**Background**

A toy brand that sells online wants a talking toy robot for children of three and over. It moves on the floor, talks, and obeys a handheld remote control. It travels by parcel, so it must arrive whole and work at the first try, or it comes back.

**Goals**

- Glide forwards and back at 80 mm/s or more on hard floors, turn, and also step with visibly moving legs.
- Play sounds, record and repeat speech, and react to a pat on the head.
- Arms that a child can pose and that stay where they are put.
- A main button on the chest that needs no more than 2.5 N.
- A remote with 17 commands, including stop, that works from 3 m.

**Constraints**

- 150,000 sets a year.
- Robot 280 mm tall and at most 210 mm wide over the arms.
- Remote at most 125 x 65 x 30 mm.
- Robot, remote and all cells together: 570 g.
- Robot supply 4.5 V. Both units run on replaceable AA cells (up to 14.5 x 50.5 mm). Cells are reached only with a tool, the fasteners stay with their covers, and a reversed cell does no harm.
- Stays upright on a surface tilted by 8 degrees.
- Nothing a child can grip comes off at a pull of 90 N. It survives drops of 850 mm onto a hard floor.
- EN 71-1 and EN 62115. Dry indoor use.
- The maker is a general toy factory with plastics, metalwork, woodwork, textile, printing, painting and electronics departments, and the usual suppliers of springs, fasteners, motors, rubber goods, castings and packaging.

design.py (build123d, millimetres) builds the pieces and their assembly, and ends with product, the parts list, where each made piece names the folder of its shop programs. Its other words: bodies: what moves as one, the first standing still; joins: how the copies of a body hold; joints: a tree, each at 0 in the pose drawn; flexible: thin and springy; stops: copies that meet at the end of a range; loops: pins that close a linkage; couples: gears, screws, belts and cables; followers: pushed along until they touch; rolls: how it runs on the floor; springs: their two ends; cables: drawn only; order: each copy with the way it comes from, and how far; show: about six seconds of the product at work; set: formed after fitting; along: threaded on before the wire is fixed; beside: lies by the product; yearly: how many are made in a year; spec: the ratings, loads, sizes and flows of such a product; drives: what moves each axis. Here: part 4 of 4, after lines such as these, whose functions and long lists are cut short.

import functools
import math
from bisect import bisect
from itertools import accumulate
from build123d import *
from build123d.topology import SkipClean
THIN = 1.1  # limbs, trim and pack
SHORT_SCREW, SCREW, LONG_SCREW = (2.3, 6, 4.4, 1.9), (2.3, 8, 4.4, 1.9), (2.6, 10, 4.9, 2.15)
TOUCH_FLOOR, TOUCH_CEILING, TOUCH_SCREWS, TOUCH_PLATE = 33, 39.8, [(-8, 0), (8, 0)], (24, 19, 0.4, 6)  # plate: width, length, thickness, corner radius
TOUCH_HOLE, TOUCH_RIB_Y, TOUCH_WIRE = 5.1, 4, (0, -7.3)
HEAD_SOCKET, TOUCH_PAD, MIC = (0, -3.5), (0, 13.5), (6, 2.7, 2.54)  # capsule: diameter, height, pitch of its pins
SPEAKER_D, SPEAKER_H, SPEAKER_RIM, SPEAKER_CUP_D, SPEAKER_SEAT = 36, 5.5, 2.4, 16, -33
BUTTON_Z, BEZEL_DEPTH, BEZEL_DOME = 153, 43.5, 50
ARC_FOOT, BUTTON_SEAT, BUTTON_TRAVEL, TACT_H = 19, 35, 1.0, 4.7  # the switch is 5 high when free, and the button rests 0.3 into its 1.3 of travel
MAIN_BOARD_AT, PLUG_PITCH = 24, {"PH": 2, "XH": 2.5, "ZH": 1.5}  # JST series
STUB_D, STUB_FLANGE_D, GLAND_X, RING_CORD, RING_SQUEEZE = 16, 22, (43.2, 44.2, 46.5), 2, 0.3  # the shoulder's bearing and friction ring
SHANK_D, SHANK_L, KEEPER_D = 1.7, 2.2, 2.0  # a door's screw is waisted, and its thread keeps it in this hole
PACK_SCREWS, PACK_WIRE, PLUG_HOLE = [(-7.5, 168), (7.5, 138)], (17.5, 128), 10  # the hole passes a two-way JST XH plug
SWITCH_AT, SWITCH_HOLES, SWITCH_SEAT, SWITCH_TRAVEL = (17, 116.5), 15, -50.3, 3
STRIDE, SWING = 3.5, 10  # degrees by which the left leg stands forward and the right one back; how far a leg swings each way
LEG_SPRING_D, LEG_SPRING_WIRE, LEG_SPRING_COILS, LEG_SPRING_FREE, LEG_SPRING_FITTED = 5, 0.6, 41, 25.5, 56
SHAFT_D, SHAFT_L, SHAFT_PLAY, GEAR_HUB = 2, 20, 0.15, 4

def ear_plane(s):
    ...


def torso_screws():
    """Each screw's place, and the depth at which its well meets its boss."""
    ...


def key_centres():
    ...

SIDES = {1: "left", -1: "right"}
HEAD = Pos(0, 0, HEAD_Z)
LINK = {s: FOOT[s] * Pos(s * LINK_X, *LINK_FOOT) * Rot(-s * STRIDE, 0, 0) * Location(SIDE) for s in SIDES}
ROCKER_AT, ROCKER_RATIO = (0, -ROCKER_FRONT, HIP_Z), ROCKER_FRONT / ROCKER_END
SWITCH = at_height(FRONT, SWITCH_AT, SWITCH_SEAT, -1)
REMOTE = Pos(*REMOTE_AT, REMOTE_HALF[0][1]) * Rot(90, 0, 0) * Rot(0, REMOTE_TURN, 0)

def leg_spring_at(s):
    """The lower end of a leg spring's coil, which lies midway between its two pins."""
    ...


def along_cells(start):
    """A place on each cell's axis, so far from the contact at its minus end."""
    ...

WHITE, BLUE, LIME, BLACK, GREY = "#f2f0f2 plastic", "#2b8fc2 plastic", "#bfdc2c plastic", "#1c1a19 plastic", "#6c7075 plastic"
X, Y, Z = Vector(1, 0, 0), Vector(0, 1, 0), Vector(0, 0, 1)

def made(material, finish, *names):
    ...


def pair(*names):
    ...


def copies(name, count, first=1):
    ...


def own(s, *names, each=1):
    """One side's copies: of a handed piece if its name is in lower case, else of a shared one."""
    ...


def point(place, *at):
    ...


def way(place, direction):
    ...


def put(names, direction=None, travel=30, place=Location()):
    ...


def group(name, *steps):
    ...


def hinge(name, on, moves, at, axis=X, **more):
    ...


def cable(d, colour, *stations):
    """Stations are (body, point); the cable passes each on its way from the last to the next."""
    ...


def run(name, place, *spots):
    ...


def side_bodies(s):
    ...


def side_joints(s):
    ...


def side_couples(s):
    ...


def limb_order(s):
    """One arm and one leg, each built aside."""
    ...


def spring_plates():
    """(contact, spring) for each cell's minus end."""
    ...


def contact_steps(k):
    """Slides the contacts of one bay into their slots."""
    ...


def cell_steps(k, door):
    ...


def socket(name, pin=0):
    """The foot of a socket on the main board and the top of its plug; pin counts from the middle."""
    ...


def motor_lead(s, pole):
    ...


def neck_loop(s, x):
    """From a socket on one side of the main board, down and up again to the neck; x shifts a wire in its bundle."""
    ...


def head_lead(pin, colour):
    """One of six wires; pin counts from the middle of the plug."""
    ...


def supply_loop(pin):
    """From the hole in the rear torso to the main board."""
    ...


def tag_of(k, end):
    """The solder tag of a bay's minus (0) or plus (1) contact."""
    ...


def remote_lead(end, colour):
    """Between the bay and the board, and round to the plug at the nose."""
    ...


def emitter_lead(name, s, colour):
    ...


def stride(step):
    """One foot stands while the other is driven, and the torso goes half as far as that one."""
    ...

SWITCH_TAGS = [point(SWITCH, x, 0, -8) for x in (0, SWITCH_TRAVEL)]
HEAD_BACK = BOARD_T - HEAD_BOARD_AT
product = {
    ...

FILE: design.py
    "pieces": {
        **made("ABS", WHITE, "Rear torso", "Front torso", "Face shell", "Rear head shell", "Ear cap", "Speaker clamp", "Upper arm", "Cuff", *pair("outer shin", "inner shin", "outer sole", "inner sole"), "Remote front", "Remote back", "Remote door"),
        **made("ABS", BLUE, "Crown panel", "Chest bezel", "Outer thigh", *pair("ball front", "ball rear", "forearm front", "forearm rear", "fist front", "fist rear", "inner thigh", "outer shoe", "inner shoe")),
        **made("ABS", LIME, "Crown insert", "Ear ring"),
        **made("ABS", BLACK, "Strap", "Mirrored strap", "Back pack", "Pack door"),
        **made("ABS", GREY, "Chest button", "Eye mask"),
        **made("ABS", "#b4b4b8 plastic", *pair("outer gearbox", "inner gearbox")),
        **made("PC", "#cfe63c translucent plastic", "Light arc"),
        **made("PC", "#5aa6e0 translucent plastic", "Eye lens"),
        **made("PC", "#1a1412 plastic", "Mouth window"),  # dark, but clear to infrared
        **made("acetal (POM)", "white plastic", "Hip rocker", "Leg link", "Motor pinion", "Crown gear", "Middle gear", "Wheel gear", "Wheel"),
        **made("acetal (POM)", BLACK, "Roller"),
        **made("TPE", "black rubber", "Tyre"),
        **made("silicone", "#343437 rubber", "Key mat"),
        **made("PA6-GF30", BLACK, *pair("hip block")),
        **made("bolt steel 23MnB4", "nickel", "Wheel axle"),
        **made("spring steel", "steel", "Leg spring"),
        **made("stainless steel 304", "nickel", "Cell spring"),
        **{name: {**piece, "set": True} for name, piece in made("steel DC01", "nickel", "Bridge contact", "End contact").items()},
        **made("steel DC01", "nickel", "Touch plate"),
        **made("FR4", "green", "Main board", "Head board", "Remote board"),
        **{f"{name} screw": {"bought": f"TAPPING {size[0]}x{size[1]}"} for size, names in (
            (SHORT_SCREW, ("Main board", "Switch", "Speaker", "Crown")),
            (SCREW, ("Pack", "Head board", "Ball", "Forearm", "Thigh", "Shin", "Shoe", "Sole", "Gearbox", "Remote")),
            (LONG_SCREW, ("Torso", "Head"))) for name in names},
        "Door screw": {"bought": "captive thread-forming pan screw 2.3 x 8, waisted under the head", "material": "steel", "finish": "zinc steel", "grams": 0.35,
                       "threads": [{"male": True, "d": SCREW[0], "pitch": -1, "from": [0, 0, -SHANK_L], "to": [0, 0, -SCREW[1]]}]},
        "Hip screw": {"bought": "thread-forming washer-head screw 2.6 x 10, washer 9", "material": "steel", "finish": "zinc steel", "grams": 1,
                      "threads": [{"male": True, "d": LONG_SCREW[0], "pitch": -1.17, "from": [0, 0, 0], "to": [0, 0, -LONG_SCREW[1]]}]},
        "Gear shaft": {"bought": f"ISO2338 {SHAFT_D}x{SHAFT_L}"},
        "Friction ring": {"bought": f"ORING {STUB_D}x{RING_CORD}"},
        "Key pill": {"bought": "conductive carbon pill 4 x 0.5 for keypads, 100 ohm", "material": "silicone", "finish": "black rubber", "grams": 0.01},
        "Cell": {"bought": "CELL AA", "grams": 23},
        "Motor": {"bought": "brushed DC motor size 130, 4.5 V, 3300 rpm, 0.5 A stalled", "material": "steel", "finish": "zinc steel", "grams": 23.1},
        "Motor shaft": {"bought": "brushed DC motor size 130, 4.5 V, 3300 rpm, 0.5 A stalled", "material": "steel", "finish": "steel", "grams": 0.9},
        "Speaker basket": {"bought": "small loudspeaker 36 x 5.5, 8 ohm, 0.5 W", "material": "zinc steel", "finish": "zinc steel", "grams": 8.7},
        "Speaker cone": {"bought": "small loudspeaker 36 x 5.5, 8 ohm, 0.5 W", "material": "polyester film", "finish": "black", "grams": 0.3, "flexible": True},
        "Microphone": {"bought": "electret microphone, 6 mm, on pins", "material": "aluminium", "finish": "aluminium", "grams": 0.3},
        "Push switch": {"bought": "tactile switch 6 x 6 x 5, surface mount, 1.3 mm travel, 1.6 N", "material": "PA6", "finish": "black plastic", "grams": 0.25},
        "Push switch plunger": {"bought": "tactile switch 6 x 6 x 5, surface mount, 1.3 mm travel, 1.6 N", "material": "acetal (POM)", "finish": "grey plastic", "grams": 0.03},
        "Power switch": {"bought": "slide switch SPDT with ears, 3 mm travel, 6 V 2 A", "material": "steel", "finish": "nickel", "grams": 0.9},
        "Power switch lever": {"bought": "slide switch SPDT with ears, 3 mm travel, 6 V 2 A", "material": "acetal (POM)", "finish": "black plastic", "grams": 0.2},
        "Emitter": {"bought": "infrared LED 3 mm, 940 nm, 50 mA", "material": "epoxy", "finish": "clear", "grams": 0.1},
        "Remote lamp": {"bought": "red LED 3 mm with formed leads, 20 mA", "material": "epoxy", "finish": "clear", "grams": 0.1},
    },
    "bodies": {"torso": ["Rear torso-1"], "button": ["Chest button-1"], "plunger": ["Push switch plunger-1"], "power lever": ["Power switch lever-1"], "rocker": ["Hip rocker-1"], **side_bodies(1), **side_bodies(-1)},
    "joins": [*[[strap, shell, "glue"] for name in ("Strap", "Mirrored strap") for strap, shell in zip(copies(name, 2), ("Front torso-1", "Rear torso-1"))],
              *[[*own(s, "fist front", "fist rear"), "glue"] for s in SIDES],
              *[[*names, "weld"] for names in spring_plates()], *[[pill, "Key mat-1", "overmould"] for pill in copies("Key pill", len(key_centres()))],
              ["Push switch-1", "Main board-1", "solder"], ["Microphone-1", "Head board-1", "solder"], ["Remote lamp-1", "Remote board-1", "solder"],
              *[[*own(s, *names), "press"] for s in SIDES for names in (("Motor pinion", "Motor shaft"), ("Wheel gear", "Wheel axle"), ("Wheel", "Wheel axle"), ("Tyre", "Wheel"))]],
    "joints": [*side_joints(1), *side_joints(-1),
               hinge("rocker", "torso", "rocker", list(ROCKER_AT), Y),
               {"name": "button", "type": "slide", "on": "torso", "moves": "button", "at": [0, -BUTTON_SEAT, BUTTON_Z], "axis": list(Y), "range": [0, BUTTON_TRAVEL]},
               {"name": "plunger", "type": "slide", "on": "torso", "moves": "plunger", "at": [0, -MAIN_BOARD_AT - TACT_H, BUTTON_Z], "axis": list(Y), "range": [0, BUTTON_TRAVEL]},
               {"name": "power", "type": "slide", "on": "torso", "moves": "power lever", "at": point(SWITCH, 0, 0, 0), "axis": way(SWITCH, -X), "range": [0, SWITCH_TRAVEL]}],
    "stops": [{"joint": "left hip", "at": STRIDE + end, "between": own(1, "inner thigh", "hip block")} for end in (-SWING, SWING)],
    "springs": [{"copy": own(s, "Leg spring")[0], "from": [f"{n} foot", point(leg_spring_at(s), 0, 0, 0)], "to": ["torso", point(leg_spring_at(s), 0, 0, LEG_SPRING_FITTED)]} for s, n in SIDES.items()],
    "followers": [{"joint": "plunger", "between": ["Push switch plunger-1", "Chest button-1"], "toward": -1}],  # the switch's own spring returns both
    "loops": [{"between": [f"{n} link", f"{n} foot"], "at": point(LINK[s], 0, 0, 0), "axis": list(X)} for s, n in SIDES.items()],
    "couples": [*side_couples(1), *side_couples(-1),
                {"follows": "rocker", "drive": "left hip", "ratio": ROCKER_RATIO, "between": ["Hip rocker-1", "Left inner thigh-1"]},
                {"follows": "right hip", "drive": "rocker", "ratio": -1 / ROCKER_RATIO, "between": ["Right inner thigh-1", "Hip rocker-1"]}],
    "rolls": {"along": list(-Y), "wheels": [[f"{n} {joint}", *own(s, name)] for s, n in SIDES.items() for joint, name in (("wheel", "Tyre"), ("roller", "Roller"))]},
    "drives": [{"joint": f"{n} wheel", "by": own(s, "Motor", "Motor shaft"), "rated": 0.02, "peak": 0.11, "speed": 410} for s, n in SIDES.items()],
    # Supply: three AA cells give 4.5 V, 1.3 A at most, through the power switch to the main board's J1, its 1.1 A resettable fuse and a MOSFET against a reversed supply.
    # A single reversed cell makes no contact, here or in the remote: the guards in the bay hold its flat base off.
    # 4.5 V feeds two bridges of 4 A MOSFETs, which coast at rest and before each reversal. They drive the left motor from J2 and the right one from J3, 0.5 A each when stalled.
    # A regulator gives 3.3 V, 600 mA, to the speech chip, its flash, the arc's lamps and the chest button. The chip drives the speaker from J5.
    # J1 is a JST XH, J2 and J3 are PH and J5 is a ZH, so that the cells' lead and the speaker's each fit only their own socket.
    # J4's six wires take 3.3 V to the head board and link its eye lamps, infrared receiver, microphone and touch sensor.
    # The remote's stop key and a time-out stop the motors, and the power switch cuts them. The remote runs on two AA cells, 3 V, 50 mA, through a plug.
    # Each lead has a loop of slack, so that it is plugged while the chest, the pack or the remote's back still lies beside its place.
    "cables": [*[motor_lead(s, pole) for s in SIDES for pole in (1, -1)],
               cable(1.2, "red", tag_of(0, 1), *run("torso", Location(), (-14, 37.4, 123.5), (-11, 37.5, 119), (-4, 38, 117), (6, 38, 113.5), (12, 38.5, 113)), ("torso", SWITCH_TAGS[0])),
               cable(1.2, "red", ("torso", SWITCH_TAGS[1]), *run("torso", Location(), (PACK_WIRE[0] - 1, 38.2, PACK_WIRE[1] - 6), (PACK_WIRE[0] - 1, 33, PACK_WIRE[1])), *supply_loop(-1)),
               cable(1.2, "black", tag_of(0, 0), *run("torso", Location(), (19, 37.2, 173), (21, 37.6, 160), (21, 37.4, 140), (PACK_WIRE[0] + 1.5, 36.8, PACK_WIRE[1] + 3.5), (PACK_WIRE[0] + 1, 32, PACK_WIRE[1])), *supply_loop(1)),
               *[head_lead(pin - 2.5, colour) for pin, colour in enumerate(("red", "black", "orange", "white", "grey", "brown"))],
               *[cable(1, colour, *socket("speaker", pole / 2), *neck_loop(1, 0.6 * pole), *run("torso", HEAD, (1.7 * pole, 20, -14), (1.7 * pole, -SPEAKER_SEAT - 4.3, -11.2))) for pole, colour in ((1, "yellow"), (-1, "blue"))],
               cable(0.8, "green", *run("torso", HEAD, (TOUCH_PAD[0], HEAD_BACK, TOUCH_PAD[1]), (0, -20, 16), (0, -9, 24), (*TOUCH_WIRE, TOUCH_FLOOR - THIN), (*TOUCH_WIRE, TOUCH_CEILING - TOUCH_PLATE[2]))),
               remote_lead(0, "black"), remote_lead(1, "red"), emitter_lead("anode", -1, "red"), emitter_lead("cathode", 1, "black")],
    # Gears, pivots and rings are greased, and wires laid, soldered and plugged, before each shell closes; these steps are left out
    "order": [*limb_order(1), *limb_order(-1),
              *[group(f"{n} eye", put(own(s, "Eye mask")), put(own(s, "Eye lens"), Y, 15)) for s, n in SIDES.items()],
              *[group(f"{n} ear", put(own(s, "Ear cap")), put(own(s, "Ear ring"), Z, 20, Location(ear_plane(s)))) for s, n in SIDES.items()],
              group("crown", put("Crown insert-1"), put("Touch plate-1", -Z, 15), put("Crown panel-1", -Z, 20), put(copies("Crown screw", 2), -Z, 20)),
              group("head board", put("Head board-1"), put("Microphone-1", -Y, 10)),
              group("rear head", put("Rear head shell-1"), put(["Speaker basket-1", "Speaker cone-1"], -Y, 60), put("Speaker clamp-1", -Y, 60), put(copies("Speaker screw", 2), -Y, 60)),
              group("head", put("Face shell-1"), put(["@left eye"], Y, 50), put(["@right eye"], Y, 50), put("Mouth window-1", Y, 50), put("@head board", Y, 45), put(copies("Head board screw", 2), Y, 45),
                    put("@left ear", Y, 35), put("@right ear", Y, 35), put("@crown", Y, 40), put("@rear head", Y, 50), put(copies("Head screw", 4), Y, 60)),
              group("main board", put("Main board-1"), put(["Push switch-1", "Push switch plunger-1"], -Y, 10)),
              group("chest", put("Front torso-1"), put("Light arc-1", Y, 50), put("Chest bezel-1", Y, 55), put("Chest button-1", Y, 55), put("@main board", Y, 45), put(copies("Main board screw", 3), Y, 45)),
              *[group(plate, put(plate), put(spring, Z, 10, place)) for (plate, spring), place in zip(spring_plates(), along_cells(0))],
              group("pack", put("Back pack-1"), *contact_steps(0), put(["Power switch-1", "Power switch lever-1"], -Y, 45), put(copies("Switch screw", 2), -Y, 45)),
              put("Rear torso-1"), put("@left leg", -Y, 80), put("@right leg", -Y, 80), put("Hip rocker-1", -Y, 30),
              put("@left arm", -Y, 40), put("@right arm", -Y, 40), put("@head", -Y, 70), put("@chest", -Y, 110), put(copies("Torso screw", len(torso_screws())), Y, 60),
              *[put(f"{name}-{k}", side * Y, 110) for name in ("Strap", "Mirrored strap") for k, side in ((1, -1), (2, 1))],
              put("@pack", Y, 40), put(copies("Pack screw", 2), Y, 30), *cell_steps(0, "Pack door-1"),
              group("remote board", put("Remote board-1"), put("Remote lamp-1", -Z, 10, REMOTE)),
              group("remote back", put("Remote back-1"), *contact_steps(1)),
              group("key mat", put("Key mat-1"), put(copies("Key pill", len(key_centres())), -Z, 5, REMOTE)),
              group("remote", put("Remote front-1"), put("@key mat", -Z, 20, REMOTE), put("@remote board", -Z, 20, REMOTE), put("Emitter-1", -Z, 15, REMOTE), put("@remote back", -Z, 20, REMOTE),
                    put(copies("Remote screw", 4), -Z, 25, REMOTE), *cell_steps(1, "Remote door-1")),
              put("@remote", X, 120)],
    "beside": ["Remote front-1", "Remote back-1"],
    "show": [{"move": {"button": BUTTON_TRAVEL}, "seconds": 0.3}, {"move": {"button": 0}, "seconds": 0.2}, {"light": True, "seconds": 0.5},
             *[{"move": stride(step), "seconds": 0.6} for step in range(1, 5)],
             {"move": {"left hip": 0, "left shoulder": 55, "right shoulder": -70}, "seconds": 1}, {"move": {"left shoulder": -90, "right shoulder": 85}, "seconds": 1},
             {"move": {"roll": 0, "left shoulder": 0, "right shoulder": 0}, "seconds": 1.3}],
    "spec": {"grams": 400 + 55 + 5 * 23, "volts": 4.5, "size": [None, None, 280]},
}
